Contractors who backfill service trenches and build beside foundations have to compact clay and mixed soil where no roller fits. They need a gasoline vibratory tamping rammer: an upright machine that one person walks behind and steers, and that beats the ground and moves forward by itself. It works in half-hour spells through the day, in dust, mud and rain, from -10 to 40 °C. The fill is mostly soft, but now and then the ground is already hard. A hook lifts the machine, or one person slides it onto a truck bed.

The engine is settled: a bought four-stroke of 2.7 kW at 4,000 rpm, idling at 1,800 rpm and weighing 14 kg with its silencer. It has a keyed 20 mm shaft, a 96 mm pilot and four M8 holes on a 120 mm circle.

We machine, weld, paint and assemble. Our suppliers cover sheet metal, pressings, springs, rubber, plastics, composites, castings, forgings, gears, extrusions and plating.

| Target or limit | Value |
|---|---|
| Yearly volume | 3,000 |
| Dry mass | at most 70 kg |
| Height x length x width | at most 1,150 x 750 x 400 mm |
| Strip compacted in one pass | at least 250 mm wide |
| Blows at 4,000 rpm | at least 600 a minute |
| Force of a blow on soil | at least 8 kN |
| At idle | foot stands still |
| Fuel that can be filled in | at least 2.5 litres |
| Steering push on the grip | 200 N, held steadily |
| Vibration at the grip, to EN 500-4 | below 10 m/s² |
| Lifting | whole machine on one hook |
| Factory cost | at most 900 euros, engine included |

## Design

## What the ground does to the machine

Soft fill gives way under the foot. Hard ground stops it dead while the crank keeps turning, so hard ground sizes the drive. The other loads are a 200 N push on the grip and the machine's own weight on a hook, about 600 N.

The engine turns at 4,000 rpm and at least 600 blows a minute are wanted, so the reduction may be at most 6.7 : 1. A 14-tooth pinion on an 82-tooth gear gives 5.86 : 1, or 683 blows a minute (11.4 Hz).

## Choosing the layout

| Choice | Taken | Alternative | Why it loses |
|---|---|---|---|
| Reduction | one gear pair in oil | belt | a 60 mm pulley needs a 351 mm partner, most of the 400 mm width, and a dry room beside the oily crank |
| Pinion | below the crank gear | above it | the engine rises 2 x 72 = 144 mm along the leg; if hood and hoop follow, the height grows from 1,005 to 1,145 mm, only 5 mm under the limit |
| Crank | pin overhung from the gear | pin held on both sides | needs a split big end or a built-up crank |
| Drive to foot | through springs | rigid rod | soil shock goes straight to teeth and bearings |
| Leg seal | bellows | lip seal on a bare tube | mud reaches the sliding face |
| Handle | on two rubber mounts | bolted to the frame | the frame's jumps reach the hands |

The engine sits behind the crankcase, within the 660 mm that the handle takes up anyway. The leg leans forward 13°, so sin 13° = 22% of its thrust carries the machine ahead. With the pinion below the gear, its shaft lies in the connecting rod's path. The rod is therefore an open frame whose two ribs pass either side of the shaft.

A centrifugal clutch that engages at 2,500 rpm leaves the foot still at idle.

## A leg that rams and survives hard ground

The crank's 22 mm offset gives a 44 mm stroke. The piston rod carries a disc between two spring packs inside the spring tube. Each pack is an 8 mm wire spring with a 5.5 mm one inside it, wound the other way, at 30.5 N/mm together. Preload is 64 x 30.5 = 1.95 kN a pack.

I estimate 13 kg on the foot's side and 42 kg on the frame's. The reduced mass is 13 x 42 / 55 = 9.9 kg, and both packs give 61 N/mm, so the leg resonates near 12.5 Hz, close to the blow rate.

Polyurethane stops touch after 38 mm of travel on the blow and 44 mm on the rebound. The lower one has 28 mm left before the piston head would meet the spring tube. Fully squeezed it holds about 290 x 28 = 8.1 kN, and the lower springs add 30.5 x 130 = 4.0 kN, so the rod may see 12 kN.

## Holding an overhung crank

The crank pin's middle lies 42.5 mm from the main bearing and the needle bearing 37.5 mm beyond, so the main bearing carries 80 / 37.5 = 2.13 times the rod force. At 12 kN that is 26 kN. A 6305 ball bearing is rated at 11.6 kN static; the NUP305 roller bearing of the same size is rated at about 36 kN and takes the seat. The shaft there sees 12,000 N x 42.5 mm / 1,534 mm³ = 332 MPa, and its circlip groove adds a notch; its fatigue life is still to be calculated, and if that is short, shaft and bearing must grow.

The front cover alone holds this gear. Its panel is 22 mm thick and the gear boss has a 12 mm root radius. At 14 mm I estimate 130 MPa with 12 kN in the rod, past the casting's fatigue range of 60 to 90 MPa; 22 mm brings that to 130 x (14 / 22)² = 53 MPa.

## Iron outside, aluminium inside

The spring tube is aluminium to save mass, and it runs directly in a cast-iron guide, which saves a liner. Diametral play is 0.2 mm. Aluminium outgrows iron by about 88 x 0.000012 x 80 = 0.08 mm at 100 °C, so it stays free.

## A foot that can be clamped

The foot is hollow polyethylene over a 6 mm steel plate, 280 mm wide. Plastic would creep under bolt preload, so four M12 bolts and seven M8 screws clamp through steel spacers. The blow takes the same steel path from flange to plate.

## Keeping the jumps out of the hands

The handle, with the tank, hangs on two 80 mm rubber mounts giving 8.4 Nm a degree together. A 200 N push at 449 mm is 90 Nm, and the handle's weight adds about 10 Nm, so it turns 12°. Buffers meet the frame at 16°.

The lifting hoop is 25 x 2 mm tube. Taken as a plain beam across the rails it sees 300 N x 160 mm / 770 mm³ = 62 MPa.

## Making 3,000 a year

| Pieces | Material | Process and what it asks |
|---|---|---|
| Crankcase, front cover, spring tube, grab handle | aluminium A356 | cast, machined; draft, stock on seats |
| Guide tube | cast iron | sand cast, turned, bore ground; cored relief |
| Crank gear, pinion shaft | 16MnCr5 | forged, turned, hobbed, case hardened; hob run-out |
| Piston rod; piston pin | 42CrMo4; 16MnCr5 | rod forged; both turned, hardened, ground |
| Connecting rod; piston head | 6061-T6; 7075-T6 | forged and bored; turned and milled |
| Springs; spring seats | spring steel; C45 | coiled and shot peened; turned |
| Stops, buffers | TPU | sawn from tube, the lower stop then drilled; plain ends |
| Foot; sleeve, side and rear covers, knob; hood, filter case; roller | HDPE; PA6-GF30; PP; PA6 | injection moulded; even walls, draft |
| Bellows | NBR | moulded; round folds |
| Tank; filler neck | HDPE | blow moulded; turned and spin-welded in |
| Ground plate | S355 | laser cut, pressed |
| Guard, bracket, adapter, bottom cover | S235 | cut from sheet or plate; guard and bracket bent |
| Handle, hoop and fittings | S235 | tube bent, sheet cut, welded, powder coated |

The cost limit decides against tools that this volume would not repay. Sheet parts are laser cut, and only the ground plate gets a press tool, for its dimples. Stops are sawn, not moulded. Both roller halves come from one mould.

Engine, clutch, bearings, seals, rubber mounts, throttle control, filter element and fasteners are bought.

## Putting it together

1. Press the pinion's bearing and seal into the crankcase; fit guide tube and bellows.
2. Load the piston rod with both stops and the upper springs, pass it through the spring tube and screw on the piston head. Add the lower springs and close the bottom cover in a press against 2 kN.
3. Fit sleeve and connecting rod, slide the leg into the guide, then insert the pinion shaft from behind.
4. Fit the front cover with the crank gear, and screw the big end to its pin through the rear access hole.
5. Mount engine and clutch, then foot, guard and covers.
6. Add bracket, filter, handle, hood, roller, control and tank. Fill with oil and test.

## Check against the brief

| Target | Verdict |
|---|---|
| Volume 3,000 | not shown; our hours and the suppliers' capacity for 3,000 / 52 = 58 a week have to be worked out |
| Mass | met, 61.1 kg |
| Size | met, 1,005 x 660 x 345 mm |
| Strip | met, 280 mm |
| Blow rate | met, 683 a minute |
| Blow force | to be tested; estimate 10 to 15 kN |
| Still at idle | met, clutch engages at 2,500 rpm against 1,800 |
| Fuel | not shown; about 2.6 litres is only 4% over 2.5, so the room below the filler must be computed with the thickest wall, and the tank deepened if short; 10 mm add about 1.9 x 1.8 x 0.1 dm = 0.34 litres |
| 200 N push | not shown; 12° of 16° at the mounts' rated stiffness leaves 4° for softer rubber, heat and creep; get these from the maker, and stiffer mounts if they need more |
| Vibration | to be tested; the rubber mounts serve it |
| One hook | to be tested; hoop at 62 MPa. The frame hangs from the handle by rubber, so the bracket's upper jaws hook behind the handle's two stop pins and catch the frame if a mount tears, after a drop of about 15 mm. At rest each pin then sees 300 N x 42 mm / 269 mm³ = 47 MPa; pins and jaws must also be sized for the snatch, 600 N x 15 mm = 9 J |
| Cost | not costed; quotes and our hours must be summed before release; laser-cut sheet, sawn stops, one roller mould and the missing liner serve it |
| Weather and heat | to be tested in half-hour spells from -10 to 40 °C, with dust, mud and rain |
| Truck bed | to be tested; it slides on the front bar's roller, and the lift at the grab handle isn't known |

Weak spots, all open but the one-piece drum:

- Long work on hard ground tires the springs. At 54 mm of travel the outer one sees about 940 MPa (8 x 2,510 N x 64 / (π x 8³), times 1.18). With the stop fully squeezed, at 66 mm, it sees 940 x 130 / 118 = 1,036 MPa. Its life there must be worked out, and the spring changed if that is short.
- The front cover's stress on hard ground is only an estimate, 53 MPa with the full 12 kN in the rod against the casting's fatigue range of 60 to 90 MPa, and must be tested.
- The clutch drum is one piece with the pinion shaft, so a worn drum costs a shaft.
- Only the bellows keeps the foot from twisting. If its twisting strength, not yet known, is too low, the leg needs a key.
- The oil room has no breather. Unless bellows and seals are shown to bear the pressure, it needs one.
- If the spring unit's screws are simply undone, the springs throw the bottom cover off. The cover's underside, in sight once the foot is off, must therefore be laser-marked, which isn't in the model yet, with a warning to use a press, or two M8 threaded rods in place of opposite screws, long enough to let it down the 2 x 64 = 128 mm until the springs are slack.

design.py (build123d, millimetres) builds the pieces and their assembly, and ends with product, the parts list, where each made piece names the folder of its shop programs. Its other words: bodies: what moves as one, the first standing still; joins: how the copies of a body hold; joints: a tree, each at 0 in the pose drawn; after: joints that move first; holds_by: the pair that keeps a setting, or hand, or load; stops: copies that meet at the end of a range; loops: pins that close a linkage; couples: gears, screws, belts and cables; springs: their two ends; cables: drawn only; order: each copy with the way it comes from, and how far; show: about six seconds of the product at work; along: threaded on before the wire is fixed; carries: the load of its use; yearly: how many are made in a year; spec: the ratings, loads, sizes and flows of such a product; tolerances: datums, sizes and fits that matter, by piece. Part 1 of 3:

FILE: design.py
import functools
import math

from build123d import *


# The leg leans forward. Heights named _Z and depths named _Y are measured along and across it, from where its axis meets the ground.
LEAN, DRAFT, STOCK = 13, 1, 2
LEG = Pos(0, 5, 0) * Rot(LEAN, 0, 0)
SLOPE = math.tan(math.radians(DRAFT))
CLEAR, SUNK_HEAD, WASHER_T = {6: 6.6, 8: 9, 10: 11, 12: 13}, 2.24, 1.6  # clearance holes; the head of ISO 10642 in diameters; ISO 7089 M8

# Foot and ground plate, measured from the ground
FOOT_W, FOOT_WALL, DECK = 280, 4.5, 32
PLATE_T, PLATE_R = 6, 12
TOE, TOE_ANGLE, TOE_L = -135, 35, 60
HEEL, HEEL_ANGLE, HEEL_L = 104, 45, 22
SCREW_X, SIDE_SCREW, HEEL_SCREW, TOE_SCREW, WELL_FLOOR, WELL_D = 116, -66, 86, 38, 27, 25
WIDE_WASHER = (8.4, 24, 2)  # ISO 7093
RIBS_X, RIBS_Y = (-88, -46, -22, 22, 46, 88), (-120, -90, -36, -4, 28, HEEL_SCREW)
SEAT_Z, LUG_Z, HUB_Z, GRAB_H = 64, 86, 92, 18
BOLT_X, BOLT_Y = 66, 63
DIMPLE, SPACER_D, PLATE_SPACER_D = 7, 20, 14  # the foot is hollow, so its bolts (55 Nm) and screws clamp through steel spacers

# Spring unit
BORE, PLAY, TUBE_ID, TUBE_LID = 88, 0.2, 76, 10  # the play lets hot aluminium run in iron
HUB_D, SPIGOT_D, SPIGOT_H = 132, 100, 10
LEAD_IN, SLEEVE_LEAD, CASE_LEAD = 2, 20, 30  # length and angles of the cones that lead the spigots' O-rings into sleeve and crankcase
BASE_D, BASE_T, BASE_PCD = 128, 8, 108
DRAIN_D, DRAIN_Y, DRAIN_Z, DRAIN_TAP = 12, 78, 77, 14  # at the rear: the machine is tipped back to drain it
ROD_D, ROD_THREAD, ROD_FLATS, DISC_D, DISC_T = 20, 16, 17, 72, 10
ROD_BUSH = (ROD_D, 23, 20)  # ISO 4379
OUTER_SPRING, INNER_SPRING = (72, 8, 7.5), (52, 5.5, 10)  # outside, wire, active coils; wound right and left; 61 N/mm in all
SPRING_L, PRELOAD, SEAT_D, SEAT_T, SEAT_STEP = 143, 64, 74, 3, 4
INNER_L = SPRING_L - 2 * SEAT_STEP
TRAVEL, REBOUND = 38, 44  # until the stops (95 Shore A) touch; soft soil takes about 33 and 17, and on hard ground the lower stop has 28 more to give
STOP_D, STUB_D, STUB_L, BARB, STOP_BORE = 34, 16, 22, 0.7, 19
DISC_Z = SEAT_Z + SEAT_T + SPRING_L
LID_Z = DISC_Z + DISC_T + SPRING_L + SEAT_T
TUBE_TOP_Z = LID_Z + TUBE_LID

# Sleeve and bellows
SLEEVE_TOP_Z, SLEEVE_WALL, SLEEVE_X, SLEEVE_Y, SIGHT_Z = 232, 4, 69, 35, 150
SLEEVE_SPACER_D = 12  # steel spacers in its ears take the screws' preload
CUFF_D, CUFF_Z, BELLOWS_WALL = 166, (204, 461), 2.8
COLLAR_D, BEAD, BEAD_W = CUFF_D + 0.5, 1, 3.5  # each cuff is stretched over a bead at the end of its seat
FOLD_D, FOLD_Z, FOLD_PITCH, FOLDS = 210, 280, 39, 4
CLAMP_Z, CLAMP_W, CLAMP_D = (208, 437), 20, 170.8  # each band lies on rubber alone, behind the bead

# Crank drive: 4,000 rpm x 14 / 82 gives 683 blows a minute
MODULE, PINION_TEETH, GEAR_TEETH, SHIFT, BACKLASH = 1.5, 14, 82, 0.3, 0.1  # off each wheel: a rebound draws the gear toward the pinion
GEAR_Z, THROW, CONROD_L, CONROD_T, EYE_Y = 650, 22, 148, 18, 13
PINION_Z = GEAR_Z - MODULE * (PINION_TEETH + GEAR_TEETH) / 2
PIN_Z, PIN_D, PIN_L, PLUG_L = GEAR_Z - THROW - CONROD_L, 16, 60, 12
PISTON_LOW, PISTON_SKIRT, PISTON_TOP, SLOT_FLOOR = -38, -24, 14, -17
VENT, VENT_D, PORT_D, PORT_Z = (20, 27), 10, 20, 422  # oil and air pass through piston, spring tube and guide tube
GEAR_Y, PINION_Y = (-27, -11), (-29, -10)
MAIN, GEAR_BEARING, BIG_END = (25, 52, 15), (25, 62, 17), (20, 47, 14)  # 6205; NUP305 and NUP204, whose rollers bear the blows of the lower stop; clearance C3: bore, outside, width
GEAR_NEEDLE, PINION_NEEDLE = (20, 26, 16), (15, 21, 12)  # HK2016 and HK1512
GEAR_BEARING_Y, PINION_BEARING_Y, GEAR_NEEDLE_Y, PINION_NEEDLE_Y = -51, 26, -88, -60
SEAT_GRIP, BIG_END_SEAT, NEEDLE_GRIP = 0.016, BIG_END[1] - 0.02, 0.04  # M7 and R7 bores; circlips hold the bearings when the aluminium is warm
SHOULDER_D, GEAR_SHOULDER_D = 46, 55
BORE_CLIP, GEAR_CLIP, BORE_CLIP_W, EYE_CLIP, EYE_CLIP_W, SHAFT_CLIP, CLIP_W = 55, 65, 2.15, 49.5, 1.85, 23.9, 1.3  # grooves to DIN 472 and 471
CRANK_WASHER, CRANK_TAP = (10.5, 28, 4), 20  # DIN 6340; an M10 screw clamps the big end on its pin
SEAL, SEAL_Y, PLIER_D, PLIER_X = (35, 52, 7), 52, 25, 29
DRUM_ID, DRUM_OD, DRUM_Y, CLUTCH_Y = 80, 87, (63, 96), (77, 95)

# Crankcase, guide tube and front cover
CASE_W, CASE_Y, CASE_Z, CASE_WALL = 208, (-68, 60), (482, 750), 7
MOUTH_Z, MOUTH_D, MOUTH_RING, BELL_Y = 636, 168, 176, 88
GUIDE_Z, GUIDE_FLANGE, GUIDE_X, GUIDE_Y = 225, 14, 86, 45
GUIDE_TOP_Z, GUIDE_TOP_D, RETURN_Z = 532, 98, 499  # the guide stands up into the crankcase, and two holes let the oil back
ACCESS_D, ACCESS_Y, ACCESS_BOSS = 36, 65, 48  # behind the crank pin at the top of its turn
FILLER_D, FILLER_Y, FILLER_BOSS, FILLER_TAP = 20, -8, 36, 16  # on top of the crankcase, under the hood
PANEL_Y, RIM_Y, POCKET_Y, BOSS_Y = -98, -79, -82, (-28.5, -46)
PANEL_T, BOSS_ROOT_R = 22, 12  # the panel and the round at the root of the gear's boss bear the overhung crank
SHIELD = [(62, 473, 5), (97, 540, 30), (111, 597, 30), (111, 750, 6)]
PANEL = [(46, 519, 3), (69, 566, 30), (85, 604, 30), (88, 738, 4)]
COVER_SCREWS = [(s * x, z) for x, z in ((80, 545), (86, 726)) for s in (1, -1)]
DOWELS, BELL_DOWEL_X = [(82, 700), (-82, 572)], 59
DOWEL_SEAT, DOWEL_SLIP, DOWEL_SLOT = 5.98, 6.02, 7  # ISO 2338 m6 pins stay tight in the hot crankcase; the cover's upper hole is a slot, H7 wide, that points at the lower
BRACKET_SCREWS = [(x, y) for x in (50, -50) for y in (-38, 30)]
STUDS = [(x, PINION_Z + z) for x in (80, -80) for z in (-32, 32)]
COVER_TAP, GUIDE_TAP, BRACKET_TAP, STUD_TAP, SIDE_TAP, BASE_TAP, DOWEL_HOLE = 21, 22, 17, 25, 18, 22, 10  # depths

# Engine, guard and covers
ADAPTER_T, ENGINE_PCD, ENGINE_BASE_Z, PILOT_D = 10, 120, 490, 96  # the engine's pilot centres the clutch in its drum
ENGINE_Y = BELL_Y + ADAPTER_T
ENGINE_FEET = [(x, y) for x in (55, -55) for y in (145, 220)]
WALL, GUARD_T, GUARD_R = 3, 3, 5
REAR_X, REAR_Y, REAR_SCREW_Y, GUARD_SCREW_Y = 122, (256, 298), 281, 270
GUARD_Y, GUARD_TOP = (140, 274), [(289, 566, 6), (268, 579, 10), (179, 546, 10)]
GUARD_SLOTS, GUARD_SCREWS_Z = [(185, 535), (215, 544), (245, 553)], (538, 560)
SIDE = [(-67, 490), (3, 495), (56, 503), (68, 531), (152, 556), (272, 612), (302, 641), (300, 704), (286, 716), (-67, 745)]
SIDE_BEVELS, SIDE_DEPTH = [5, 5, 5, 6, 8, 10, 14, 14, 10, 40], 13
SCOOP = [(-24, 678), (-24, 600), (144, 607), (262, 655), (262, 674)]
WINDOW = [(48, 668), (54, 628), (160, 621), (250, 650), (254, 664)]
EXHAUST_SCOOP = [(-24, 688), (-24, 600), (164, 596), (258, 648), (260, 689)]  # the left cover opens wider, round the exhaust
EXHAUST_WINDOW = [(48, 684), (54, 612), (170, 606), (246, 648), (250, 682)]
SIDE_SCREWS, REAR_SCREWS_Z = [(-51, 703), (-46, 529), (32, 520)], (690, 640)

# Hood and air filter
HOOD_Z, KNOB_Y, KNOB_Z, KNOB_D, KNOB_H, FLUTES = 752, 100, 875, 50, 22, 12
BRACKET_X, BRACKET_T = 94, 4
POT_D, POT_H, OUTLET_X, OUTLET_D, STANDPIPE = 110, 82, 25, 24, 14  # the outlet leaves room for a socket on the stud's nuts, and for the hose's clip
OUTLET_L, HOSE_BEAD_D, HOSE_BEAD_W = 22, 26, 4  # the clip lies behind a bead
POT_DRAINS, POT_DRAIN_D = [(x, -24) for x in (44, -44)], 4  # on its low side, outside the element
FILTER, FILTER_SEAL = (76, 96, 60), (7.6, 24, 3)  # bore, outside, height
LID_WALL, LID_GAP, LID_SKIRT, LID_RIBS = 2.5, 4, 12, 6  # air comes in under the lid's skirt

# Handle, measured from the ground
TUBE_D, TUBE_WALL, BEND_R, RAIL_X = 25, 2, 45, 160
RAIL_ANGLE, RAIL_L, GRIP_ANGLE, GRIP_L = 27, 508, 6, 160
RAIL = Pos(0, -322, 698) * Rot(RAIL_ANGLE, 0, 0)  # on the front bar, y along the side rails
HOOP_AT, HOOP_ANGLE, HOOP_R = 322, 52, 62
MOUNT_AT, MOUNT_D, MOUNT_H, MOUNT_PITCH = 183, 80, 40, 42
MOUNT_END = 10  # each mount has 20 of rubber between steel end plates of this thickness
ROCK = (-16, 12)  # the grip's swing down and up; 200 N on it and the handle's weight take 12 of the 16
EAR_ENDS, EAR_W, EAR_T, EAR_TAB = (-52, 68), 70, 3, 22
STOP_PIN_D, BUFFER_D, BUFFER_L, JAWS = 14, 22, 22, (54, 84)  # buffers between the bracket's jaws end the handle's swing; the upper jaw hooks behind them, to catch the frame if a mount tears
COUPLER_D, COUPLER_WALL, COUPLER_L = 28, 1.4, 104  # cold-drawn tube, whose ends locate the roller
PLUG_WELD_D, PLUG_WELD_X = 10, 34  # it is plug-welded through four holes, so that no bead lies near the roller's bearings
ROLLER_D, ROLLER_L, ROLLER_X, ROLLER_Y, ROLLER_TURN = 66, 230, 84, 21, 15
MOUNT, ROLLER = RAIL * Pos(0, MOUNT_AT, 0), RAIL * Rot(ROLLER_TURN - RAIL_ANGLE, 0, 0)

# Tank, blown in one piece; measured from the middle of the mould's parting
TANK = Pos(0, 120, 932) * Rot(9, 0, 0)
TANK_W, TANK_WALL, TANK_X, TANK_Y = 198, 4, 122, 50
LUG_T, TANK_SPACER = 2 * TANK_WALL, (7, 10)  # the mould presses each ear from both walls; a steel spacer in it takes the bolt's preload
TANK_SIDE = [(-98, -70, 22), (25, -70, 40), (92, -42, 22), (94, 0, 100), (92, 27, 22), (5, 43, 160), (-100, 19, 22), (-102, 0, 30)]
TANK_PANEL, TANK_STEP, TANK_R = [(-79, -40, 8), (20, -40, 20), (74, -18, 8), (75, 11, 6), (5, 24, 100), (-81, 6, 6)], 2, 8
BLOW_D, BLOW_H = 16, 6  # the stub that it is blown through, at the rear; a plug is spin-welded into it
CAP_Y, CAP_FLOOR, CAP_D, CAP_H = 46, 17, 48, 19
NECK_D, NECK_BORE, NECK_H, NECK_FLANGE = 36, 30, 19, 3  # the filler neck is spin-welded into a drilled hole
CAP_THREAD, CAP_PITCH, CAP_DEPTH = 40, 3, 15  # the cap screws over the neck and seals on its rim
TAP_AT, TAP_D, ELBOW = (30, -55), 12, (22, -10)  # the outlet is an elbow, so that its hose stays close under the tank
HOLDER_T, THROTTLE_Z, THROTTLE_PITCH = 3, -42, 28

SUB = Mode.SUBTRACT
UP = (Align.CENTER, Align.CENTER, Align.MIN)
AFT, FORE, DOWN = Rot(-90, 0, 0), Rot(90, 0, 0), Rot(180, 0, 0)  # turn z to +y, -y and -z
OUT = {1: Rot(0, 90, 0), -1: Rot(0, -90, 0)}  # turn z to the right or the left
SIDES = (1, -1)


def polar(length, angle):
    return length * math.cos(math.radians(angle)), length * math.sin(math.radians(angle))


def across(x):
    return lambda y, z: (x, y, z)


def facing(y):
    return lambda x, z: (x, y, z)


def level(z):
    return lambda x, y: (x, y, z)


def sketch(corners, on=level(0)):
    """A flat face through corners (u, v) or (u, v, radius)."""
    face = Face(Wire.make_polygon([on(*c[:2]) for c in corners]))
    for c in corners:
        if len(c) > 2:
            face = face.fillet_2d(c[2], [face.vertices().sort_by_distance(on(*c[:2]))[0]])
    return face


def inset(corners, by):
    """The corners with every side moved inward, by one distance or by one for each side."""
    count = len(corners)
    by = by if isinstance(by, list) else [by] * count
    points = [Vector(c[:2]) for c in corners]
    way = math.copysign(1, sum(points[k - 1].cross(points[k]).Z for k in range(count)))
    normals = [Vector(0, 0, way).cross(points[(k + 1) % count] - points[k]).normalized() for k in range(count)]
    moved = []
    for k, c in enumerate(corners):
        a, b = normals[k - 1], normals[k]
        turn = a.cross(b).Z
        radius = [max(r - math.copysign(1, turn * way) * by[k], 1) for r in c[2:]]
        moved.append((c[0] + (by[k - 1] * b.Y - by[k] * a.Y) / turn, c[1] + (by[k] * a.X - by[k - 1] * b.X) / turn, *radius))
    return moved


def mirrored(half):
    return half + [(-c[0], *c[1:]) for c in reversed(half) if c[0]]


def panel(x, low, high, radius):
    return mirrored([(x, low, radius), (x, high, radius)])


def lofted(*faces, ruled=True):
    return Solid.make_loft([face.outer_wire() for face in faces], ruled)


def drafted(corners, on, start, end, angle=DRAFT):
    """An extrusion that narrows from start to end."""
    return lofted(sketch(corners, on(start)), sketch(inset(corners, abs(end - start) * math.tan(math.radians(angle))), on(end)))


def extruded(corners, on, start, end):
    return Solid.extrude(sketch(corners, on(start)), Vector(on(end)(0, 0)) - Vector(on(start)(0, 0)))


def turned(profile):
    """Corners (radius, z) revolved about z."""
    return Solid.revolve(sketch(profile, facing(0)), 360, Axis.Z)


def pin(d, start, end, draft=0):
    return turned([(0, start), (d / 2, start), (d / 2 - abs(end - start) * math.tan(math.radians(draft)), end), (0, end)])


def ring(inside, outside, start, end):
    return turned([(inside / 2, start), (outside / 2, start), (outside / 2, end), (inside / 2, end)])


def block(x, y, z):
    return Pos(-x / 2, -y / 2, -z / 2) * Solid.make_box(x, y, z)


def drilled(d, depth):
    """A blind hole from z = 0 downward, with the drill's point."""
    return turned([(0, 3), (d / 2, 3), (d / 2, -depth), (0, -depth - 0.3 * d)])


def sunk(d, hole, depth):
    """The seat of a countersunk screw whose head is flush with z = 0."""
    head = SUNK_HEAD * d / 2
    return turned([(0, 0), (head, 0), (hole / 2, hole / 2 - head), (hole / 2, -depth), (0, -depth)])


def each(places, shape):
    return [place * shape for place in places]


def flanks(y, z, width=REAR_X, at=REAR_SCREW_Y):
    """Screw seats right and left, on walls that are drafted toward the rear."""
    return [Pos(s * (width - (y - at) * SLOPE), y, z) * Rot(0, 0, s * DRAFT) * OUT[s] for s in SIDES]


# Where the fasteners sit; z points out of the work
BOLTS = [(x, y) for y in (-BOLT_Y, BOLT_Y) for x in (BOLT_X, -BOLT_X)]
BOLT_HEADS = [LEG * Pos(x, y, (3.5 - polar(y, LEAN)[1]) / polar(1, LEAN)[0]) * DOWN for x, y in BOLTS]
TOE_HEADS = [Pos(x, TOE, 0) * Rot(-TOE_ANGLE, 0, 0) * Pos(0, -TOE_SCREW, 0) * DOWN for x in (SCREW_X, 0, -SCREW_X)]
SIDE_HEADS, HEEL_HEADS = ([Pos(s * SCREW_X, y, 0) * DOWN for s in SIDES] for y in (SIDE_SCREW, HEEL_SCREW))
BASE_HEADS = [Pos(*polar(BASE_PCD / 2, 60 * k), 0) * DOWN for k in range(6)]
SLEEVE_SCREWS = [(x, y) for y in (-SLEEVE_Y, SLEEVE_Y) for x in (SLEEVE_X, -SLEEVE_X)]
GUIDE_SCREWS = [(x, y) for y in (-GUIDE_Y, GUIDE_Y) for x in (GUIDE_X, -GUIDE_X)]
ENGINE_SCREWS = [polar(ENGINE_PCD / 2, 45 + 90 * k) for k in range(4)]
CASE_SEATS = [seat for y, z in SIDE_SCREWS for seat in flanks(y, z, CASE_W / 2, CASE_Y[0])]
REAR_SEATS, GUARD_SEATS = ([seat for z in heights for seat in flanks(y, z)] for y, heights in ((REAR_SCREW_Y, REAR_SCREWS_Z), (GUARD_SCREW_Y, GUARD_SCREWS_Z)))
GEAR_AXIS, PINION_AXIS, CRANK_AXIS, PIN_AXIS, MOUTH_AXIS, ACCESS_AXIS = (Pos(0, 0, z) * AFT for z in (GEAR_Z, PINION_Z, GEAR_Z - THROW, PIN_Z, MOUTH_Z, GEAR_Z + THROW))
FILLER, DRAIN = Pos(0, FILLER_Y, CASE_Z[1]), Pos(0, DRAIN_Y, DRAIN_Z) * AFT


# Foot


def sole(lift, past=0, ease=0):
    """The line of the plate from toe to heel, lift above its underside; ease widens its bends."""
    toe, heel = Rot(0, 0, -TOE_ANGLE) * Pos(-TOE_L - past, lift), Rot(0, 0, HEEL_ANGLE) * Pos(HEEL_L + past, lift)
    radius, knee = PLATE_R + PLATE_T - lift + ease, lambda angle: lift * math.tan(math.radians(angle / 2))
    return [(TOE + toe.position.X, toe.position.Y), (TOE + knee(TOE_ANGLE), lift, radius), (HEEL - knee(HEEL_ANGLE), lift, radius), (HEEL + heel.position.X, heel.position.Y)]


def under_plate(lift, past=40):
    """All that lies under the plate's lower (0) or upper face, with the dimples that take the bolt heads."""
    line, tip = sole(lift, past), SUNK_HEAD * 6 + lift * math.sqrt(2)
    with BuildPart() as under:
        add(extruded(line + [(line[-1][0], -40), (line[0][0], -40)], across, -FOOT_W / 2 - past, FOOT_W / 2 + past))
        add(each(BOLT_HEADS, turned([(0, 14), (tip + 14, 14), (tip - DIMPLE - lift, -DIMPLE - lift), (0, -DIMPLE - lift)])))
    return under.part


def make_ground_plate():
    with BuildPart() as plate:
        add(extruded(sole(0) + [(sole(0)[-1][0] - 40, sole(0)[-1][1] + 40), sole(20)[0][:2]], across, -FOOT_W / 2, FOOT_W / 2))
        add(under_plate(PLATE_T), mode=Mode.INTERSECT)
        add(under_plate(0), mode=SUB)
        add(each(BOLT_HEADS, pin(CLEAR[12], 0, -30)), mode=SUB)
        add(each(TOE_HEADS + SIDE_HEADS + HEEL_HEADS, sunk(8, 11, 10)), mode=SUB)
    return plate.part


def foot_form(wall):
    """The foot's outside, or the room under a skin of that thickness; both reach below the sole."""
    nose, heel = sole(PLATE_T)[0], sole(PLATE_T)[-1]
    side = [(nose[0] - 1, -10), (heel[0] + 0.5, -10), (heel[0] - 0.5, DECK, 7), (-21, DECK, 100), (nose[0] + 0.5, 60, 12)]
    seat, toe_seats = LEG * Pos(0, 0, SEAT_Z - wall), [head * Pos(0, 0, wall - WELL_FLOOR) for head in TOE_HEADS]
    with BuildPart() as form:
        add(extruded(inset(side, wall), across, -FOOT_W, FOOT_W))
        add(extruded(mirrored([(FOOT_W / 2 - wall + 0.2, -10), (FOOT_W / 2 - wall - 1, 70)]), facing, -300, 300), mode=Mode.INTERSECT)
        add(lofted(sketch(inset(panel(108, -50, 110, 60), wall / 3), level(DECK - 1 - wall)), sketch(inset(panel(84, -40, 84, 36), wall / 3), level(DECK + 8 - wall))))
        add(lofted(sketch(inset(panel(91, -92, 88, 30), wall), level(20)), seat * sketch(inset(panel(85, -80, 80, 22), wall))))
        add(seat * pin(BASE_D + 3 + 1.6 * wall, -BASE_T, 5, -17), mode=SUB)  # takes the bottom cover
        for s in SIDES:
            add(Pos(s * SCREW_X, SIDE_SCREW) * pin(WELL_D + 1.5 * wall, WELL_FLOOR - wall, 60, -3), mode=SUB)
        for place in toe_seats:
            r = WELL_D / 2 + 0.7 * wall
            add(lofted(place * sketch(panel(r, r, -r, r - 1)), Pos(place.position) * sketch(panel(r + 2, -r, r + 20, r), level(24))), mode=SUB)
    return form.part


FOOT_PINS = [head * pin(PLATE_SPACER_D - 2, -PLATE_T, -top, 0.6) for heads, top in ((SIDE_HEADS, WELL_FLOOR), (HEEL_HEADS, DECK)) for head in heads]

@functools.cache
def foot_moulding():
    rib = [(-1.5, 0), (1.5, 0), (2.3, 85), (-2.3, 85)]
    with BuildPart() as pockets:
        add(foot_form(FOOT_WALL))
        add([Pos(x, 0) * extruded(rib, facing, -200, 200) for x in RIBS_X] + [Pos(0, y) * extruded(rib, across, -150, 150) for y in RIBS_Y], mode=SUB)
        add([Pos(head.position.X + s * 9.5, 0) * extruded(rib, facing, -200, RIBS_Y[0]) for head in TOE_HEADS for s in SIDES], mode=SUB)
        add(each(SIDE_HEADS + HEEL_HEADS, pin(19.5, 0, -DECK, -DRAFT)), mode=SUB)
    with BuildPart() as foot:
        add(foot_form(0))
        add(pockets.part, mode=SUB)
        add(extruded(sole(PLATE_T, 20, 4) + [(200, -40), (-250, -40)], across, -FOOT_W, FOOT_W), mode=SUB)
        add(each(BOLT_HEADS, turned([(0, 5), (28.5, 5), (8, -16), (0, -16)])), mode=SUB)  # clears the dimples
        add(FOOT_PINS, mode=SUB)
    return foot.part


def make_foot():
    with BuildPart() as foot:
        add(foot_moulding())
        add(each(BOLT_HEADS, pin(SPACER_D + 0.5, 0, -110)) + each(TOE_HEADS + SIDE_HEADS + HEEL_HEADS, pin(PLATE_SPACER_D + 0.5, 0, -40)), mode=SUB)
    return foot.part


FRONT_SPACER_L, REAR_SPACER_L = (SEAT_Z - (LEG.inverse() * head).position.Z - DIMPLE - PLATE_T for head in BOLT_HEADS[::2])

def make_front_spacer():
    return make_tube(CLEAR[12], SPACER_D, FRONT_SPACER_L)


def make_rear_spacer():
    return make_tube(CLEAR[12], SPACER_D, REAR_SPACER_L)


def make_plate_spacer():
    return make_tube(CLEAR[8], PLATE_SPACER_D, WELL_FLOOR - PLATE_T)


def make_heel_spacer():
    return make_tube(CLEAR[8], PLATE_SPACER_D, DECK - PLATE_T)


def make_grab_handle():
    bow = mirrored([(52, 80, 4), (52, 49, 12), (80, 49, 12), (102, 96, 12), (84, 124, 20)]) + [(-62, 102, 8), (62, 102, 8)]
    with BuildPart() as handle:
        add(drafted(bow, level, 0, GRAB_H, 2))
        fillet(handle.faces().sort_by(Axis.Z)[-1].edges(), 2)
        with BuildPart(mode=SUB):
            add(drafted(inset(bow, 4.5), level, 0, GRAB_H - 5, 5))
            add(drafted(panel(120, 40, 84, 2), level, GRAB_H, 0, 5), mode=SUB)
        with Locations(*BOLTS[2:]):
            Hole(CLEAR[12] / 2)
    return handle.part


# Spring unit


def spring_flange():
    """The spring tube's flange as cast, with its lugs and pads."""
    with BuildPart() as flange:
        add(drafted(panel(BOLT_X + 15.5, -BOLT_Y - 15.5, BOLT_Y + 15.5, 15), level, SEAT_Z, SEAT_Z + 10, 3))
        add(pin(HUB_D, SEAT_Z, HUB_Z, 2))
        for x, y in BOLTS:
            with Locations(Pos(x, y) * Rot(0, 0, math.degrees(math.atan2(y, x)))):
                add(drafted([(-36, -14), (14, -14, 13), (14, 14, 13), (-36, 14)], level, SEAT_Z + 5, LUG_Z, 2))
        for x, y in SLEEVE_SCREWS:
            with Locations(Pos(x, y) * Rot(0, 0, math.degrees(math.atan2(y, x)))):
                add(drafted([(-20, -10), (10, -10, 9), (10, 10, 9), (-20, 10)], level, SEAT_Z + 5, HUB_Z, 2))
            add(Pos(0.9 * x, 1.35 * y) * pin(26, SEAT_Z + 5, LUG_Z - 2, 2))
        add(drafted(panel(DRAIN_D, SPIGOT_D / 2, DRAIN_Y, 3), level, SEAT_Z + 5, DRAIN_Z + DRAIN_D, 2))
    return flange.part


def seal_land(z):
    """A spigot with the groove of a 96 x 2.5 O-ring."""
    r = SPIGOT_D / 2 - 0.04
    return [(r, z), (r, z + 3), (48, z + 3), (48, z + 6.5), (r, z + 6.5), (r, z + SPIGOT_H - 1), (r - 1, z + SPIGOT_H)]


def seal_bore(z, depth, angle):
    """The bore that takes such a spigot, from the mouth of its lead-in."""
    r = SPIGOT_D / 2
    return [(r + LEAD_IN * math.tan(math.radians(angle)), z), (r, z + LEAD_IN), (r, z + depth)]


RUN_R = (BORE - PLAY) / 2
TUBE_OUTSIDE = seal_land(HUB_Z) + [(RUN_R, HUB_Z + SPIGOT_H), (RUN_R, TUBE_TOP_Z - 2), (RUN_R - 2, TUBE_TOP_Z)]
TUBE_MOUTH = [(43, SEAT_Z), (43, SEAT_Z + 2), (TUBE_ID / 2, SEAT_Z + 2)]  # seats an 80 x 2.5 O-ring
OIL_HOLE = Pos(0, 0, HUB_Z + 16) * AFT


def make_spring_tube():
    with BuildPart() as tube:
        add(spring_flange())
        add(turned([(0, HUB_Z), *TUBE_OUTSIDE, (0, TUBE_TOP_Z)]))
        add(turned([(0, SEAT_Z), *TUBE_MOUTH, (TUBE_ID / 2, LID_Z), (0, LID_Z)]), mode=SUB)
        add(pin(ROD_BUSH[1], SEAT_Z, TUBE_TOP_Z), mode=SUB)
        add([OIL_HOLE * pin(VENT_D, -BORE, BORE), DRAIN * pin(DRAIN_D, 1, -DRAIN_TAP), DRAIN * pin(DRAIN_D - 1.5, 0, -DRAIN_Y)], mode=SUB)
        add([Pos(x, y) * pin(CLEAR[12], SEAT_Z, HUB_Z) for x, y in BOLTS], mode=SUB)
        add([Pos(x, y, SEAT_Z) * DOWN * sunk(8, CLEAR[8], 30) for x, y in SLEEVE_SCREWS], mode=SUB)
        add([Pos(0, 0, SEAT_Z) * head * drilled(8, BASE_TAP) for head in BASE_HEADS], mode=SUB)
    return tube.part


def make_bottom_cover():
    with BuildPart() as cover:
        Cylinder(BASE_D / 2, BASE_T, align=UP)
        add(each(BASE_HEADS, sunk(8, CLEAR[8], BASE_T)), mode=SUB)
    return cover.part


def threaded_end(z, way, length):
    """An M16 thread on the piston rod, from its relief at a shoulder."""
    r = ROD_THREAD / 2
    return [(r - 1.5, z), (r - 1.5, z + 4 * way), (r, z + 4 * way), (r, z + (length - 1.5) * way), (r - 1.5, z + length * way)]


def spring_steps(z, way):
    """Two steps that centre a pair of springs, from the top of the inner one's to the outer spring's seat at z."""
    inner, outer = (outside / 2 - wire - 0.5 for outside, wire, _ in (INNER_SPRING, OUTER_SPRING))
    return [(r, z + way * k * SEAT_STEP) for r, k in ((inner, 2), (inner, 1), (outer, 1), (outer, 0))]


BOSS_H, ROD_R = 2 * SEAT_STEP, ROD_D / 2 - 0.02
ROD_TOP, BARB_Z = PIN_Z + PISTON_LOW - DISC_Z, -BOSS_H - STUB_L  # the rod is measured from its disc's underside
STUB = [(STUB_D / 2 - 1.5, BARB_Z - 7), (STUB_D / 2 + BARB, BARB_Z - 1), (STUB_D / 2 + BARB, BARB_Z), (STUB_D / 2, BARB_Z), (STUB_D / 2, -BOSS_H)]
DISC = [*spring_steps(0, -1), (DISC_D / 2, 0), (DISC_D / 2, DISC_T), *spring_steps(DISC_T, 1)[::-1]]
ROD_PROFILE = [*STUB, *DISC, (ROD_R, DISC_T + BOSS_H), (ROD_R, ROD_TOP), *threaded_end(ROD_TOP, 1, SLOT_FLOOR - PISTON_LOW - 1)]
FLATS_Z, FLATS_W = ROD_TOP - 8, 10
SEAT_PROFILE = [(SEAT_D / 2, 0), (SEAT_D / 2, SEAT_T), *spring_steps(SEAT_T, 1)[::-1]]
PISTON_PROFILE = [(17, PISTON_LOW), (17, PISTON_SKIRT - 6), (23, PISTON_SKIRT), (RUN_R - 1, PISTON_SKIRT), (RUN_R, PISTON_SKIRT + 1), (RUN_R, PISTON_TOP - 1), (RUN_R - 1, PISTON_TOP)]
PIN_PROFILE = [(PIN_D / 2 - 1, -PIN_L / 2), (PIN_D / 2 - 0.015, 1 - PIN_L / 2), (PIN_D / 2 - 0.015, PIN_L / 2 - 1), (PIN_D / 2 - 1, PIN_L / 2)]
PLUG_PROFILE = [(PIN_D / 2 - 1, 0), (PIN_D / 2 + 0.04, 1), (PIN_D / 2 + 0.04, PLUG_L)]
UPPER_STOP_L, LOWER_STOP_L = (SPRING_L - 2 * BOSS_H - gap for gap in (REBOUND, TRAVEL))
SLOT_W = CONROD_T + 2  # the small end's flanks stay as forged, and the big end's bearing locates the rod


def solid_of(profile):
    return turned([(0, profile[0][1]), *profile, (0, profile[-1][1])])


def make_piston_rod():
    with BuildPart() as rod:
        add(solid_of(ROD_PROFILE))
        with Locations(*[(0, s * (ROD_FLATS + ROD_D) / 2, FLATS_Z) for s in SIDES]):  # a spanner holds it while the head is screwed on
            Box(ROD_D, ROD_D, FLATS_W, mode=SUB)
    return rod.part


def make_spring_seat():
    with BuildPart() as seat:
        add(solid_of(SEAT_PROFILE))
        Hole((ROD_BUSH[1] + 0.5) / 2)
    return seat.part


def make_piston_head():
    with BuildPart() as head:
        add(solid_of(PISTON_PROFILE))
        with Locations((0, 0, SLOT_FLOOR)):
            Box(2 * BORE, SLOT_W, BORE, align=UP, mode=SUB)
        Hole(ROD_THREAD / 2)
        add(AFT * pin(PIN_D, -BORE, BORE), mode=SUB)
        with GridLocations(2 * VENT[0], 2 * VENT[1], 2, 2):
            Hole(VENT_D / 2)
    return head.part


def make_piston_pin():
    with BuildPart() as dowel:
        add(solid_of(PIN_PROFILE))
    return dowel.part


def make_pin_plug():
    with BuildPart() as plug:
        add(solid_of(PLUG_PROFILE))
    return plug.part


def make_tube(inside, outside, length):
    with BuildPart() as tube:
        with BuildSketch():
            Circle(outside / 2)
            Circle(inside / 2, mode=SUB)
        extrude(amount=length)
    return tube.part


def make_outer_spring():
    return make_tube(OUTER_SPRING[0] - 2 * OUTER_SPRING[1], OUTER_SPRING[0], SPRING_L)


def make_inner_spring():
    return make_tube(INNER_SPRING[0] - 2 * INNER_SPRING[1], INNER_SPRING[0], INNER_L)


def make_upper_stop():
    return make_tube(ROD_D - 0.6, STOP_D, UPPER_STOP_L)


def make_lower_stop():
    """It bears on the disc with its whole end face; the stub's barb catches behind the step in its bore."""
    with BuildPart() as stop:
        add(make_tube(STUB_D - 0.2, STOP_D, LOWER_STOP_L))
        add(DOWN * drilled(STOP_BORE, LOWER_STOP_L - STUB_L - 0.5), mode=SUB)
    return stop.part


def make_sleeve_spacer():
    return make_tube(CLEAR[8], SLEEVE_SPACER_D, SLEEVE_WALL)


SIGHT = Pos(0, 88, SIGHT_Z) * AFT
SIGHT_PIN, SLEEVE_NUT_Z = SIGHT * pin(14.2, 0, -25, DRAFT), HUB_Z + SLEEVE_WALL
SLEEVE_ROOM = [(SPIGOT_D / 2 - 0.8, HUB_Z), (SPIGOT_D / 2 - 0.6, HUB_Z + SPIGOT_H), (SPIGOT_D / 2 + 3, HUB_Z + SPIGOT_H), (SPIGOT_D / 2 + 3.5, HUB_Z + SLEEVE_WALL),
               (64 - SLEEVE_WALL, HUB_Z + SLEEVE_WALL), (80 - SLEEVE_WALL, 178), (82.4 - SLEEVE_WALL, CUFF_Z[0]), (CUFF_D / 2 - 3.5, SLEEVE_TOP_Z)]


def bead(end, way):
    """The bead that keeps a clamped cuff from being pulled off its seat, from its back to its lead-in."""
    r = COLLAR_D / 2
    return [(r, end - way * BEAD_W), (r + BEAD, end - way * BEAD_W), (r + BEAD, end - way * 2), (r - 1, end)]


@functools.cache
def sleeve_moulding():
    r = COLLAR_D / 2
    cone = [(63, HUB_Z), (79, 176), (80.5, 179), (81.5, CUFF_Z[0] - 3), (r + BEAD, CUFF_Z[0] - 2.8), (r + BEAD, CUFF_Z[0] - 0.2), (r, CUFF_Z[0]), *bead(SLEEVE_TOP_Z, 1)]
    with BuildPart() as feet:
        add(extruded(mirrored([(0, -11.5), (SLEEVE_X + 10, -10, 9), (SLEEVE_X + 10, 10, 9), (0, 11.5)]), level, HUB_Z, SLEEVE_NUT_Z + 1))
        add(extruded(mirrored([(99, HUB_Z), (99, SLEEVE_NUT_Z - 0.36), (0, SLEEVE_NUT_Z + 0.63)]), facing, -20, 20), mode=Mode.INTERSECT)
    with BuildPart() as sleeve:
        add(solid_of(cone))
        with PolarLocations(0, 4):
            add(lofted(*[sketch([(r - 6, -2.4), (r + 2, -1.8), (r + 2, 1.8), (r - 6, 2.4)], level(z)) for r, z in ((63, HUB_Z), (80, 178), (80.8, CUFF_Z[0] - 2))]))
        add([Pos(0, s * SLEEVE_Y) * feet.part for s in SIDES])
        add(SIGHT * pin(22, 0, -25))
        add([solid_of(SLEEVE_ROOM), SIGHT_PIN], mode=SUB)
    return sleeve.part


def make_sleeve():
    with BuildPart() as sleeve:
        add(sleeve_moulding())
        add([SIGHT * pin(16, 0, -30), solid_of(seal_bore(HUB_Z, SPIGOT_H, SLEEVE_LEAD))], mode=SUB)
        with Locations(*SLEEVE_SCREWS):
            add(pin(SLEEVE_SPACER_D - 0.1, HUB_Z, SLEEVE_NUT_Z + 1), mode=SUB)
    return sleeve.part


def bellows_line(out):
    """The bellows' inner (0) or outer face, from the bottom up."""
    r, crest, root = CUFF_D / 2 + out, 10 - BELLOWS_WALL + out, 7 - out
    reach, half = FOLD_D / 2 - BELLOWS_WALL + out, out * math.tan(math.radians(40))
    line = [(r, CUFF_Z[0])]
    for k in range(FOLDS):
        z = FOLD_Z + k * FOLD_PITCH
        line += [(r, z - 10.5 - half, root), (reach, z - 6.7 - half, crest), (reach, z + 6.7 + half, crest), (r, z + 10.5 + half, root)]
    return line + [(r, CUFF_Z[1])]


def make_bellows():
    with BuildPart() as bellows:
        add(turned(bellows_line(0) + bellows_line(BELLOWS_WALL)[::-1]))
    return bellows.part


GUIDE_LIP_Z, COLLAR_Z = CASE_Z[0] - GUIDE_FLANGE, CLAMP_Z[1] - 4
RELIEF = [(BORE / 2 - STOCK, 345), (BORE / 2 + STOCK, 353), (BORE / 2 + STOCK, 404), (BORE / 2 - STOCK, 412)]  # cored between the two running lands


def guide_casting(stock=0):
    """The guide tube with its flange and the collar that carries the bellows."""
    r, web, lip = COLLAR_D / 2, GUIDE_LIP_Z - 3, GUIDE_LIP_Z - stock
    collar = [(r + stock, COLLAR_Z)] if stock else [*bead(COLLAR_Z, -1)[::-1], (r, lip)]
    with BuildPart() as casting:
        add(drafted(inset(panel(GUIDE_X + 14, -64, 60, 14), -2 * stock * SLOPE), level, lip, CASE_Z[0] + stock, 2))
        add(turned([(0, GUIDE_Z), (49, GUIDE_Z), (54, web, 4), (75.5, web, 4), (77, COLLAR_Z), *collar, (r + 3, lip), (r + 2.8, GUIDE_LIP_Z + 3), (0, GUIDE_LIP_Z + 3)]))
    return casting.part


def guide_bore(r):
    return [(r + 1.5, GUIDE_Z), (r, GUIDE_Z + 3), (r, GUIDE_TOP_Z - 1), (r + 1, GUIDE_TOP_Z)]


def make_guide_tube():
    with BuildPart() as tube:
        add(guide_casting())
        add([solid_of(seal_land(CASE_Z[0])), pin(GUIDE_TOP_D, CASE_Z[0] + SPIGOT_H, GUIDE_TOP_Z)])
        add([solid_of(guide_bore(BORE / 2)), solid_of(RELIEF), Pos(0, 0, PORT_Z) * OUT[1] * pin(PORT_D, -BORE, BORE), Pos(0, 0, RETURN_Z) * AFT * pin(VENT_D, -BORE, BORE)], mode=SUB)
        with Locations(*GUIDE_SCREWS):
            add(pin(CLEAR[10], GUIDE_LIP_Z, CASE_Z[0]), mode=SUB)
    return tube.part


# Crank drive


def gear_face(teeth, shift):
    """Involute teeth at 20 degrees, the first on +x."""
    pitch = MODULE * teeth / 2
    base, tip, root = polar(pitch, 20)[0], pitch + MODULE * (1 + shift), pitch - MODULE * (1.25 - shift)
    involute = lambda r: math.tan(a := math.acos(min(base / r, 1))) - a
    thick = MODULE * (math.pi / 2 + 2 * shift * math.tan(math.radians(20))) - BACKLASH
    half = lambda r: math.degrees(thick / (2 * pitch) + involute(pitch) - involute(r))
    start, edges = max(base, root), []
    for k in range(teeth):
        at = lambda r, side, k=k: polar(r, 360 * k / teeth + side * half(r))
        for side in SIDES:
            edges.append(Edge.make_three_point_arc(at(start, side), at((start + tip) / 2, side), at(tip, side)))
            if start > root:
                edges.append(Edge.make_line(at(root, side), at(start, side)))
        edges += [Edge.make_line(at(tip, -1), at(tip, 1)), Edge.make_line(at(root, 1), at(root, -1, k + 1))]
    return Face(Wire(edges))


def clip_groove(r, floor, z):
    """The groove of a DIN 471 circlip, from z upward."""
    return [(r, z), (floor / 2, z), (floor / 2, z + CLIP_W), (r, z + CLIP_W)]


def bearing_seat(size, z):
    """A k5 seat for a bearing that starts at z, with its circlip groove and shoulder."""
    r = size[0] / 2 + 0.004
    return [(r - 0.6, z - 5), (r, z - 4.4), *clip_groove(r, SHAFT_CLIP, z - CLIP_W), (r, z + size[2]), (16, z + size[2])]


def journal(d, z):
    return [(d / 2 - 1, z), (d / 2 - 0.004, z + 2)]


GEAR_SHAFT = [*journal(GEAR_NEEDLE[0], GEAR_NEEDLE_Y - 2), (GEAR_NEEDLE[0] / 2 - 0.004, GEAR_BEARING_Y - 5), *bearing_seat(GEAR_BEARING, GEAR_BEARING_Y), (16, GEAR_Y[0])]
CRANK_R, CRANK_TIP = BIG_END[0] / 2 - 0.005, BIG_END[2] / 2 - 0.5  # a g5 push fit, so that the cover goes on and comes off by hand
CRANK_PIN = [(13.5, GEAR_Y[1]), (13.5, -BIG_END[2] / 2), (CRANK_R, -BIG_END[2] / 2), (CRANK_R, CRANK_TIP - 2.5), (CRANK_R - 1, CRANK_TIP)]
NECK_R = 8.5
PINION_SHAFT = [*journal(PINION_NEEDLE[0], PINION_NEEDLE_Y - 2), (PINION_NEEDLE[0] / 2 - 0.004, PINION_NEEDLE_Y + 15), (NECK_R, PINION_NEEDLE_Y + 16), (NECK_R, PINION_BEARING_Y - 5), *bearing_seat(MAIN, PINION_BEARING_Y),
                (16, SEAL_Y - 7), (SEAL[0] / 2, SEAL_Y - 3), (SEAL[0] / 2, DRUM_Y[0]), (DRUM_OD / 2, DRUM_Y[0]), (DRUM_OD / 2, DRUM_Y[1])]
DRUM_FLOOR = DRUM_Y[0] + 5


def make_crank_gear():
    with BuildPart() as gear:
        extrude(Pos(0, 0, GEAR_Y[0]) * gear_face(GEAR_TEETH, -SHIFT), GEAR_Y[1] - GEAR_Y[0], dir=(0, 0, 1))
        add(solid_of(GEAR_SHAFT))
        with Locations((0, THROW)):
            add(solid_of(CRANK_PIN))
            add(Pos(0, 0, CRANK_TIP) * drilled(10, CRANK_TAP), mode=SUB)
        with GridLocations(2 * PLIER_X, 0, 2, 1):  # pliers reach the bore circlip through either
            Hole(PLIER_D / 2)
    return gear.part


def make_pinion_shaft():
    with BuildPart() as shaft:
        add(solid_of(PINION_SHAFT))
        extrude(Pos(0, 0, PINION_Y[0]) * gear_face(PINION_TEETH, SHIFT), PINION_Y[1] - PINION_Y[0], dir=(0, 0, 1))
        add(solid_of([(33, DRUM_FLOOR - 1), (34, DRUM_FLOOR), (DRUM_ID / 2, DRUM_FLOOR), (DRUM_ID / 2, DRUM_Y[1])]), mode=SUB)
    return shaft.part

@functools.cache
def conrod_forging():
    """Two ribs bow round the pinion shaft, from the big end at the origin to the small end on +y."""
    bow, window = mirrored([(27, 10), (41, 72, 90), (12, CONROD_L - 2)]), mirrored([(16, 34, 10), (25, 74, 50), (0, 130, 9)])
    with BuildPart() as rod:
        add(drafted(bow, level, 0, 7, 5))
        add(drafted(window, level, 0, 7, -5), mode=SUB)
        add(pin(62, 0, CONROD_T / 2, 5))
        add(Pos(0, CONROD_L) * pin(31, 0, CONROD_T / 2, 5))
        mirror(about=Plane.XY)
        add(pin(62, 0, EYE_Y, 5))
    return rod.part


def make_connecting_rod():
    with BuildPart() as rod:
        add(conrod_forging())
        add([pin(BIG_END_SEAT, -BIG_END[2] / 2, CONROD_T), pin(BIG_END[1] - 6, -CONROD_T, 0), Pos(0, CONROD_L) * pin(PIN_D, -CONROD_T, CONROD_T)], mode=SUB)
        add(Pos(0, 0, BIG_END[2] / 2) * pin(EYE_CLIP, 0, EYE_CLIP_W), mode=SUB)
    return rod.part


def case_body():
    """The crankcase's outside as cast, with stock on its front, top, underside, bell and access boss."""
    face, bell = panel(CASE_W / 2 + STOCK * SLOPE, CASE_Z[0] - 4, CASE_Z[1] + 4, 36), BELL_Y + STOCK
    with BuildPart() as body:
        add(drafted([(*c[:2], 4) if c[1] < MOUTH_Z else c for c in face], facing, CASE_Y[0] - STOCK, CASE_Y[1]))
        add([PINION_AXIS * pin(132, CASE_Y[1], bell, 2), ACCESS_AXIS * pin(ACCESS_BOSS, CASE_Y[1], ACCESS_Y + STOCK, 2)])
        for x, z in STUDS:
            add(drafted([(x / 2, z - 12), (x * 1.15, z - 12, 11), (x * 1.15, z + 12, 11), (x / 2, z + 12)], facing, CASE_Y[1], bell, 2))
        add(PINION_AXIS * pin(104, bell, CASE_Y[1], 3), mode=SUB)
    return body.part

def case_room():
    """The sand core's room, less the bosses that stand in it."""
    room = inset(mirrored([(CASE_W / 2, CASE_Z[0], 20), (CASE_W / 2, CASE_Z[1], 36)]), [CASE_WALL + 1, CASE_WALL, CASE_WALL + 1, 12])
    with BuildPart() as core:
        add(extruded(room, facing, CASE_Y[0] + 9, CASE_Y[1] - CASE_WALL))
        fillet(core.faces().filter_by(Plane.XZ).edges(), 4)
        add(PINION_AXIS * pin(70, CASE_Y[1], PINION_BEARING_Y - 4, 3), mode=SUB)
        add([Pos(x, CASE_Y[0], z) * AFT * pin(18, 0, 28) for x, z in COVER_SCREWS] + [Pos(x, CASE_Y[0], z) * AFT * pin(14, 0, 15) for x, z in DOWELS], mode=SUB)
        add([Pos(x, y, CASE_Z[0]) * pin(26, 0, 30) for x, y in GUIDE_SCREWS] + [Pos(x, y, CASE_Z[1]) * pin(20, 0, -24) for x, y in BRACKET_SCREWS], mode=SUB)
        add(each(CASE_SEATS, pin(18, 0, -24)) + [FILLER * pin(FILLER_BOSS, 0, -FILLER_TAP)], mode=SUB)
    return core.part


def bearing_bore(size, shoulder, groove, z, mouth):
    """An M7 seat for a bearing that starts at z, with the groove of a DIN 472 circlip behind it."""
    r, back = (size[1] - SEAT_GRIP) / 2, z + size[2]
    return [(shoulder / 2, z), (r, z), (r, back), (groove / 2, back), (groove / 2, back + BORE_CLIP_W), (r, back + BORE_CLIP_W), (r, mouth)]


def make_crankcase():
    with BuildPart() as case:
        add(case_body())
        add(extruded(panel(CASE_W, *CASE_Z, 1), facing, CASE_Y[0], BELL_Y), mode=Mode.INTERSECT)
        add(case_room(), mode=SUB)
        add(MOUTH_AXIS * pin(MOUTH_D, CASE_Y[0], CASE_Y[0] + 10), mode=SUB)
        add(MOUTH_AXIS * ring(MOUTH_RING - 1, MOUTH_RING + 7, CASE_Y[0], CASE_Y[0] + 2.4), mode=SUB)
        add(solid_of(seal_bore(CASE_Z[0], 13, CASE_LEAD)), mode=SUB)
        add([ACCESS_AXIS * pin(ACCESS_D, 0, ACCESS_Y), ACCESS_AXIS * pin(ACCESS_BOSS + 2, ACCESS_Y, BELL_Y), FILLER * pin(FILLER_D, 0, -FILLER_TAP)], mode=SUB)
        add(PINION_AXIS * solid_of([(SHOULDER_D / 2, 0), *bearing_bore(MAIN, SHOULDER_D, BORE_CLIP, PINION_BEARING_Y, CASE_Y[1])]), mode=SUB)
        add([Pos(x, CASE_Y[0], z) * FORE * drilled(8, COVER_TAP) for x, z in COVER_SCREWS] + [Pos(x, CASE_Y[0], z) * FORE * drilled(DOWEL_SEAT, DOWEL_HOLE) for x, z in DOWELS], mode=SUB)
        add([Pos(x, y, CASE_Z[0]) * DOWN * drilled(10, GUIDE_TAP) for x, y in GUIDE_SCREWS] + [Pos(x, y, CASE_Z[1]) * drilled(8, BRACKET_TAP) for x, y in BRACKET_SCREWS], mode=SUB)
        add([Pos(s * BELL_DOWEL_X, BELL_Y, PINION_Z) * AFT * drilled(DOWEL_SEAT, DOWEL_HOLE) for s in SIDES], mode=SUB)
        add([Pos(x, BELL_Y, z) * AFT * drilled(10, STUD_TAP) for x, z in STUDS] + each(CASE_SEATS, drilled(6, SIDE_TAP)), mode=SUB)
    return case.part


@functools.cache
def cover_casting(stock=0):
    rim, floor = inset(mirrored(SHIELD), 0.4), PANEL_Y + PANEL_T
    with BuildPart() as cover:
        add(lofted(sketch(mirrored(SHIELD), facing(CASE_Y[0])), sketch(rim, facing(RIM_Y)), sketch(mirrored(PANEL), facing(PANEL_Y))))
        for x, z in COVER_SCREWS:
            s, high = math.copysign(1, x), 14 if z < MOUTH_Z else 40
            add(drafted([(x - s * 13, z - 14, 5), (x + s * 50, z - 14), (x + s * 50, z + high), (x - s * 13, z + high, 5)], facing, POCKET_Y, PANEL_Y - 1, -6), mode=SUB)
        add(MOUTH_AXIS * turned([(0, CASE_Y[0]), (MOUTH_D / 2, CASE_Y[0]), (MOUTH_D / 2 - 3, floor, 8), (0, floor)]), mode=SUB)
        add(lofted(sketch(mirrored([(54, 483, 6), (66, 512, 6), (52, 536, 6)]), facing(CASE_Y[0])), sketch(mirrored([(46, 500, 4), (52, 514, 4), (44, 533, 4)]), facing(RIM_Y - 3))), mode=SUB)
        add(GEAR_AXIS * pin(82, PANEL_Y + 3, BOSS_Y[0] + stock, 2.5))
        fillet(cover.edges(Select.NEW), BOSS_ROOT_R)
        add(PINION_AXIS * pin(44, PANEL_Y + 3, BOSS_Y[1] + stock, 2.5))
    return cover.part


GEAR_FLOOR, GEAR_STEP, PINION_FLOOR = GEAR_NEEDLE_Y - 4, GEAR_NEEDLE_Y + GEAR_NEEDLE[2] + 1, PINION_NEEDLE_Y - 6
COVER_SLOT, COVER_HOLE = (Plane(facing(CASE_Y[0])(*a), Vector(facing(0)(*b)) - facing(0)(*a), (0, 1, 0)).location for a, b in (DOWELS, DOWELS[::-1]))


def make_front_cover():
    r = (GEAR_NEEDLE[1] - NEEDLE_GRIP) / 2
    relief = [(r, GEAR_FLOOR), (r, GEAR_STEP), (GEAR_SHOULDER_D / 2, GEAR_STEP)]
    with BuildPart() as cover:
        add(cover_casting())
        add(GEAR_AXIS * solid_of(relief + bearing_bore(GEAR_BEARING, GEAR_SHOULDER_D, GEAR_CLIP, GEAR_BEARING_Y, BOSS_Y[0])), mode=SUB)
        add(PINION_AXIS * pin(PINION_NEEDLE[1] - NEEDLE_GRIP, PINION_FLOOR, BOSS_Y[1]), mode=SUB)
        add([Pos(x, CASE_Y[0], z) * FORE * pin(CLEAR[8], 0, 20) for x, z in COVER_SCREWS] + [COVER_HOLE * drilled(DOWEL_SLIP, DOWEL_HOLE - 1)], mode=SUB)
        with BuildSketch(Plane(COVER_SLOT)):
            SlotOverall(DOWEL_SLOT, DOWEL_SLIP)
        extrude(amount=1 - DOWEL_HOLE, mode=SUB)
    return cover.part


ADAPTER = mirrored([(50, -66, 20), (96, -46, 14), (96, 46, 14), (50, 66, 20)])


def make_engine_adapter():
    with BuildPart() as plate:
        add(extruded(ADAPTER, level, 0, ADAPTER_T))
        Hole(PILOT_D / 2)
        with Locations(*[(x, z - PINION_Z) for x, z in STUDS]):
            Hole(CLEAR[10] / 2)
        with GridLocations(2 * BELL_DOWEL_X, 0, 2, 1):  # dowels centre it on the crankcase
            Hole(6.03 / 2)
        add([Pos(x, y) * DOWN * sunk(8, CLEAR[8], ADAPTER_T) for x, y in ENGINE_SCREWS], mode=SUB)
    return plate.part


# Guard, covers and hood

GUARD_FOLD = Pos(REAR_X + REAR_SCREW_Y * SLOPE, 0) * Rot(0, 0, DRAFT)  # the inner face of the guard's right side
GUARD_FLOOR = [(-GUARD_R, GUARD_Y[1]), (-130, GUARD_Y[1]), (-130, 123), (-44, 123), (-GUARD_R - 8, GUARD_Y[0]), (-GUARD_R, GUARD_Y[0])]
GUARD_SIDE = [(y, ENGINE_BASE_Z + GUARD_R + 1) for y in GUARD_Y] + GUARD_TOP


def guard_slot(y, top):
    return [(y - 8, 509, 4), (y + 8, 509, 4), (y + 8, top, 4), (y - 8, top - 5, 4)]


def make_engine_guard():
    low, z = ENGINE_BASE_Z - GUARD_T, ENGINE_BASE_Z
    with BuildPart() as guard:
        with Locations(GUARD_FOLD):
            add(extruded(GUARD_FLOOR, level, low, z))
            add(extruded([(-GUARD_R - 1, low), (GUARD_T, low, GUARD_R + GUARD_T), (GUARD_T, z + GUARD_R + 1), (0, z + GUARD_R + 1), (0, z, GUARD_R), (-GUARD_R - 1, z)], facing, *GUARD_Y))
            add(extruded(GUARD_SIDE, across, 0, GUARD_T))
            add([extruded(guard_slot(y, top), across, 0, GUARD_T) for y, top in GUARD_SLOTS], mode=SUB)
        split(bisect_by=Plane.YZ)
        mirror(about=Plane.YZ)
        add(each(GUARD_SEATS, pin(CLEAR[6], 0, GUARD_T)) + [Pos(x, y) * pin(CLEAR[8], low, z) for x, y in ENGINE_FEET], mode=SUB)
    return guard.part


def flared(out):
    """The plane of the right cover's face, which flares toward the rear."""
    return lambda y, z: (118 + 0.06 * (y - CASE_Y[0]) + out, y, z)


def side_form(wall, scoop, window):
    """The right cover's outside, or the room under a skin of that thickness."""
    edge, low = inset(SIDE, wall), -SIDE_DEPTH
    with BuildPart() as form:
        add(lofted(sketch(edge, flared(low)), sketch(inset(edge, 0.4), flared(-6 - wall / 2)), sketch(inset(SIDE, [b + wall / 2 for b in SIDE_BEVELS]), flared(-wall))))
        add(lofted(sketch(inset(scoop, -0.8 * wall - 0.3), flared(0.5 - wall)), sketch(inset(window, -0.8 * wall), flared(low + 2 - wall))), mode=SUB)
        add(lofted(*[sketch(inset(window, -0.8 * wall), flared(h)) for h in (low + 2 - wall, low - 5)]), mode=SUB)
        step = inset([(-4, 480), (90, 480), (90, 544), (18, 534)], -wall)
        add(lofted(sketch(step, flared(-4 - wall)), sketch(inset(step, -2), flared(1))), mode=SUB)
    return form.part


SIDE_SEATS = CASE_SEATS[::2] + REAR_SEATS[::2]
SIDE_POCKET = turned([(0, 0), (CLEAR[6] / 2, 0), (CLEAR[6] / 2, WALL), (8, WALL), (11, 25), (0, 25)])


def side_shell(*opening):
    with BuildPart() as cups:
        add(each(SIDE_SEATS, pin(20.5, 0, 25, -7)))
        add(side_form(1, *opening) + extruded(inset(SIDE, 1), flared, -40, 1 - SIDE_DEPTH), mode=Mode.INTERSECT)
    with BuildPart() as shell:
        add(side_form(0, *opening))
        add(side_form(WALL, *opening), mode=SUB)
        add(cups.part)
    return shell.part
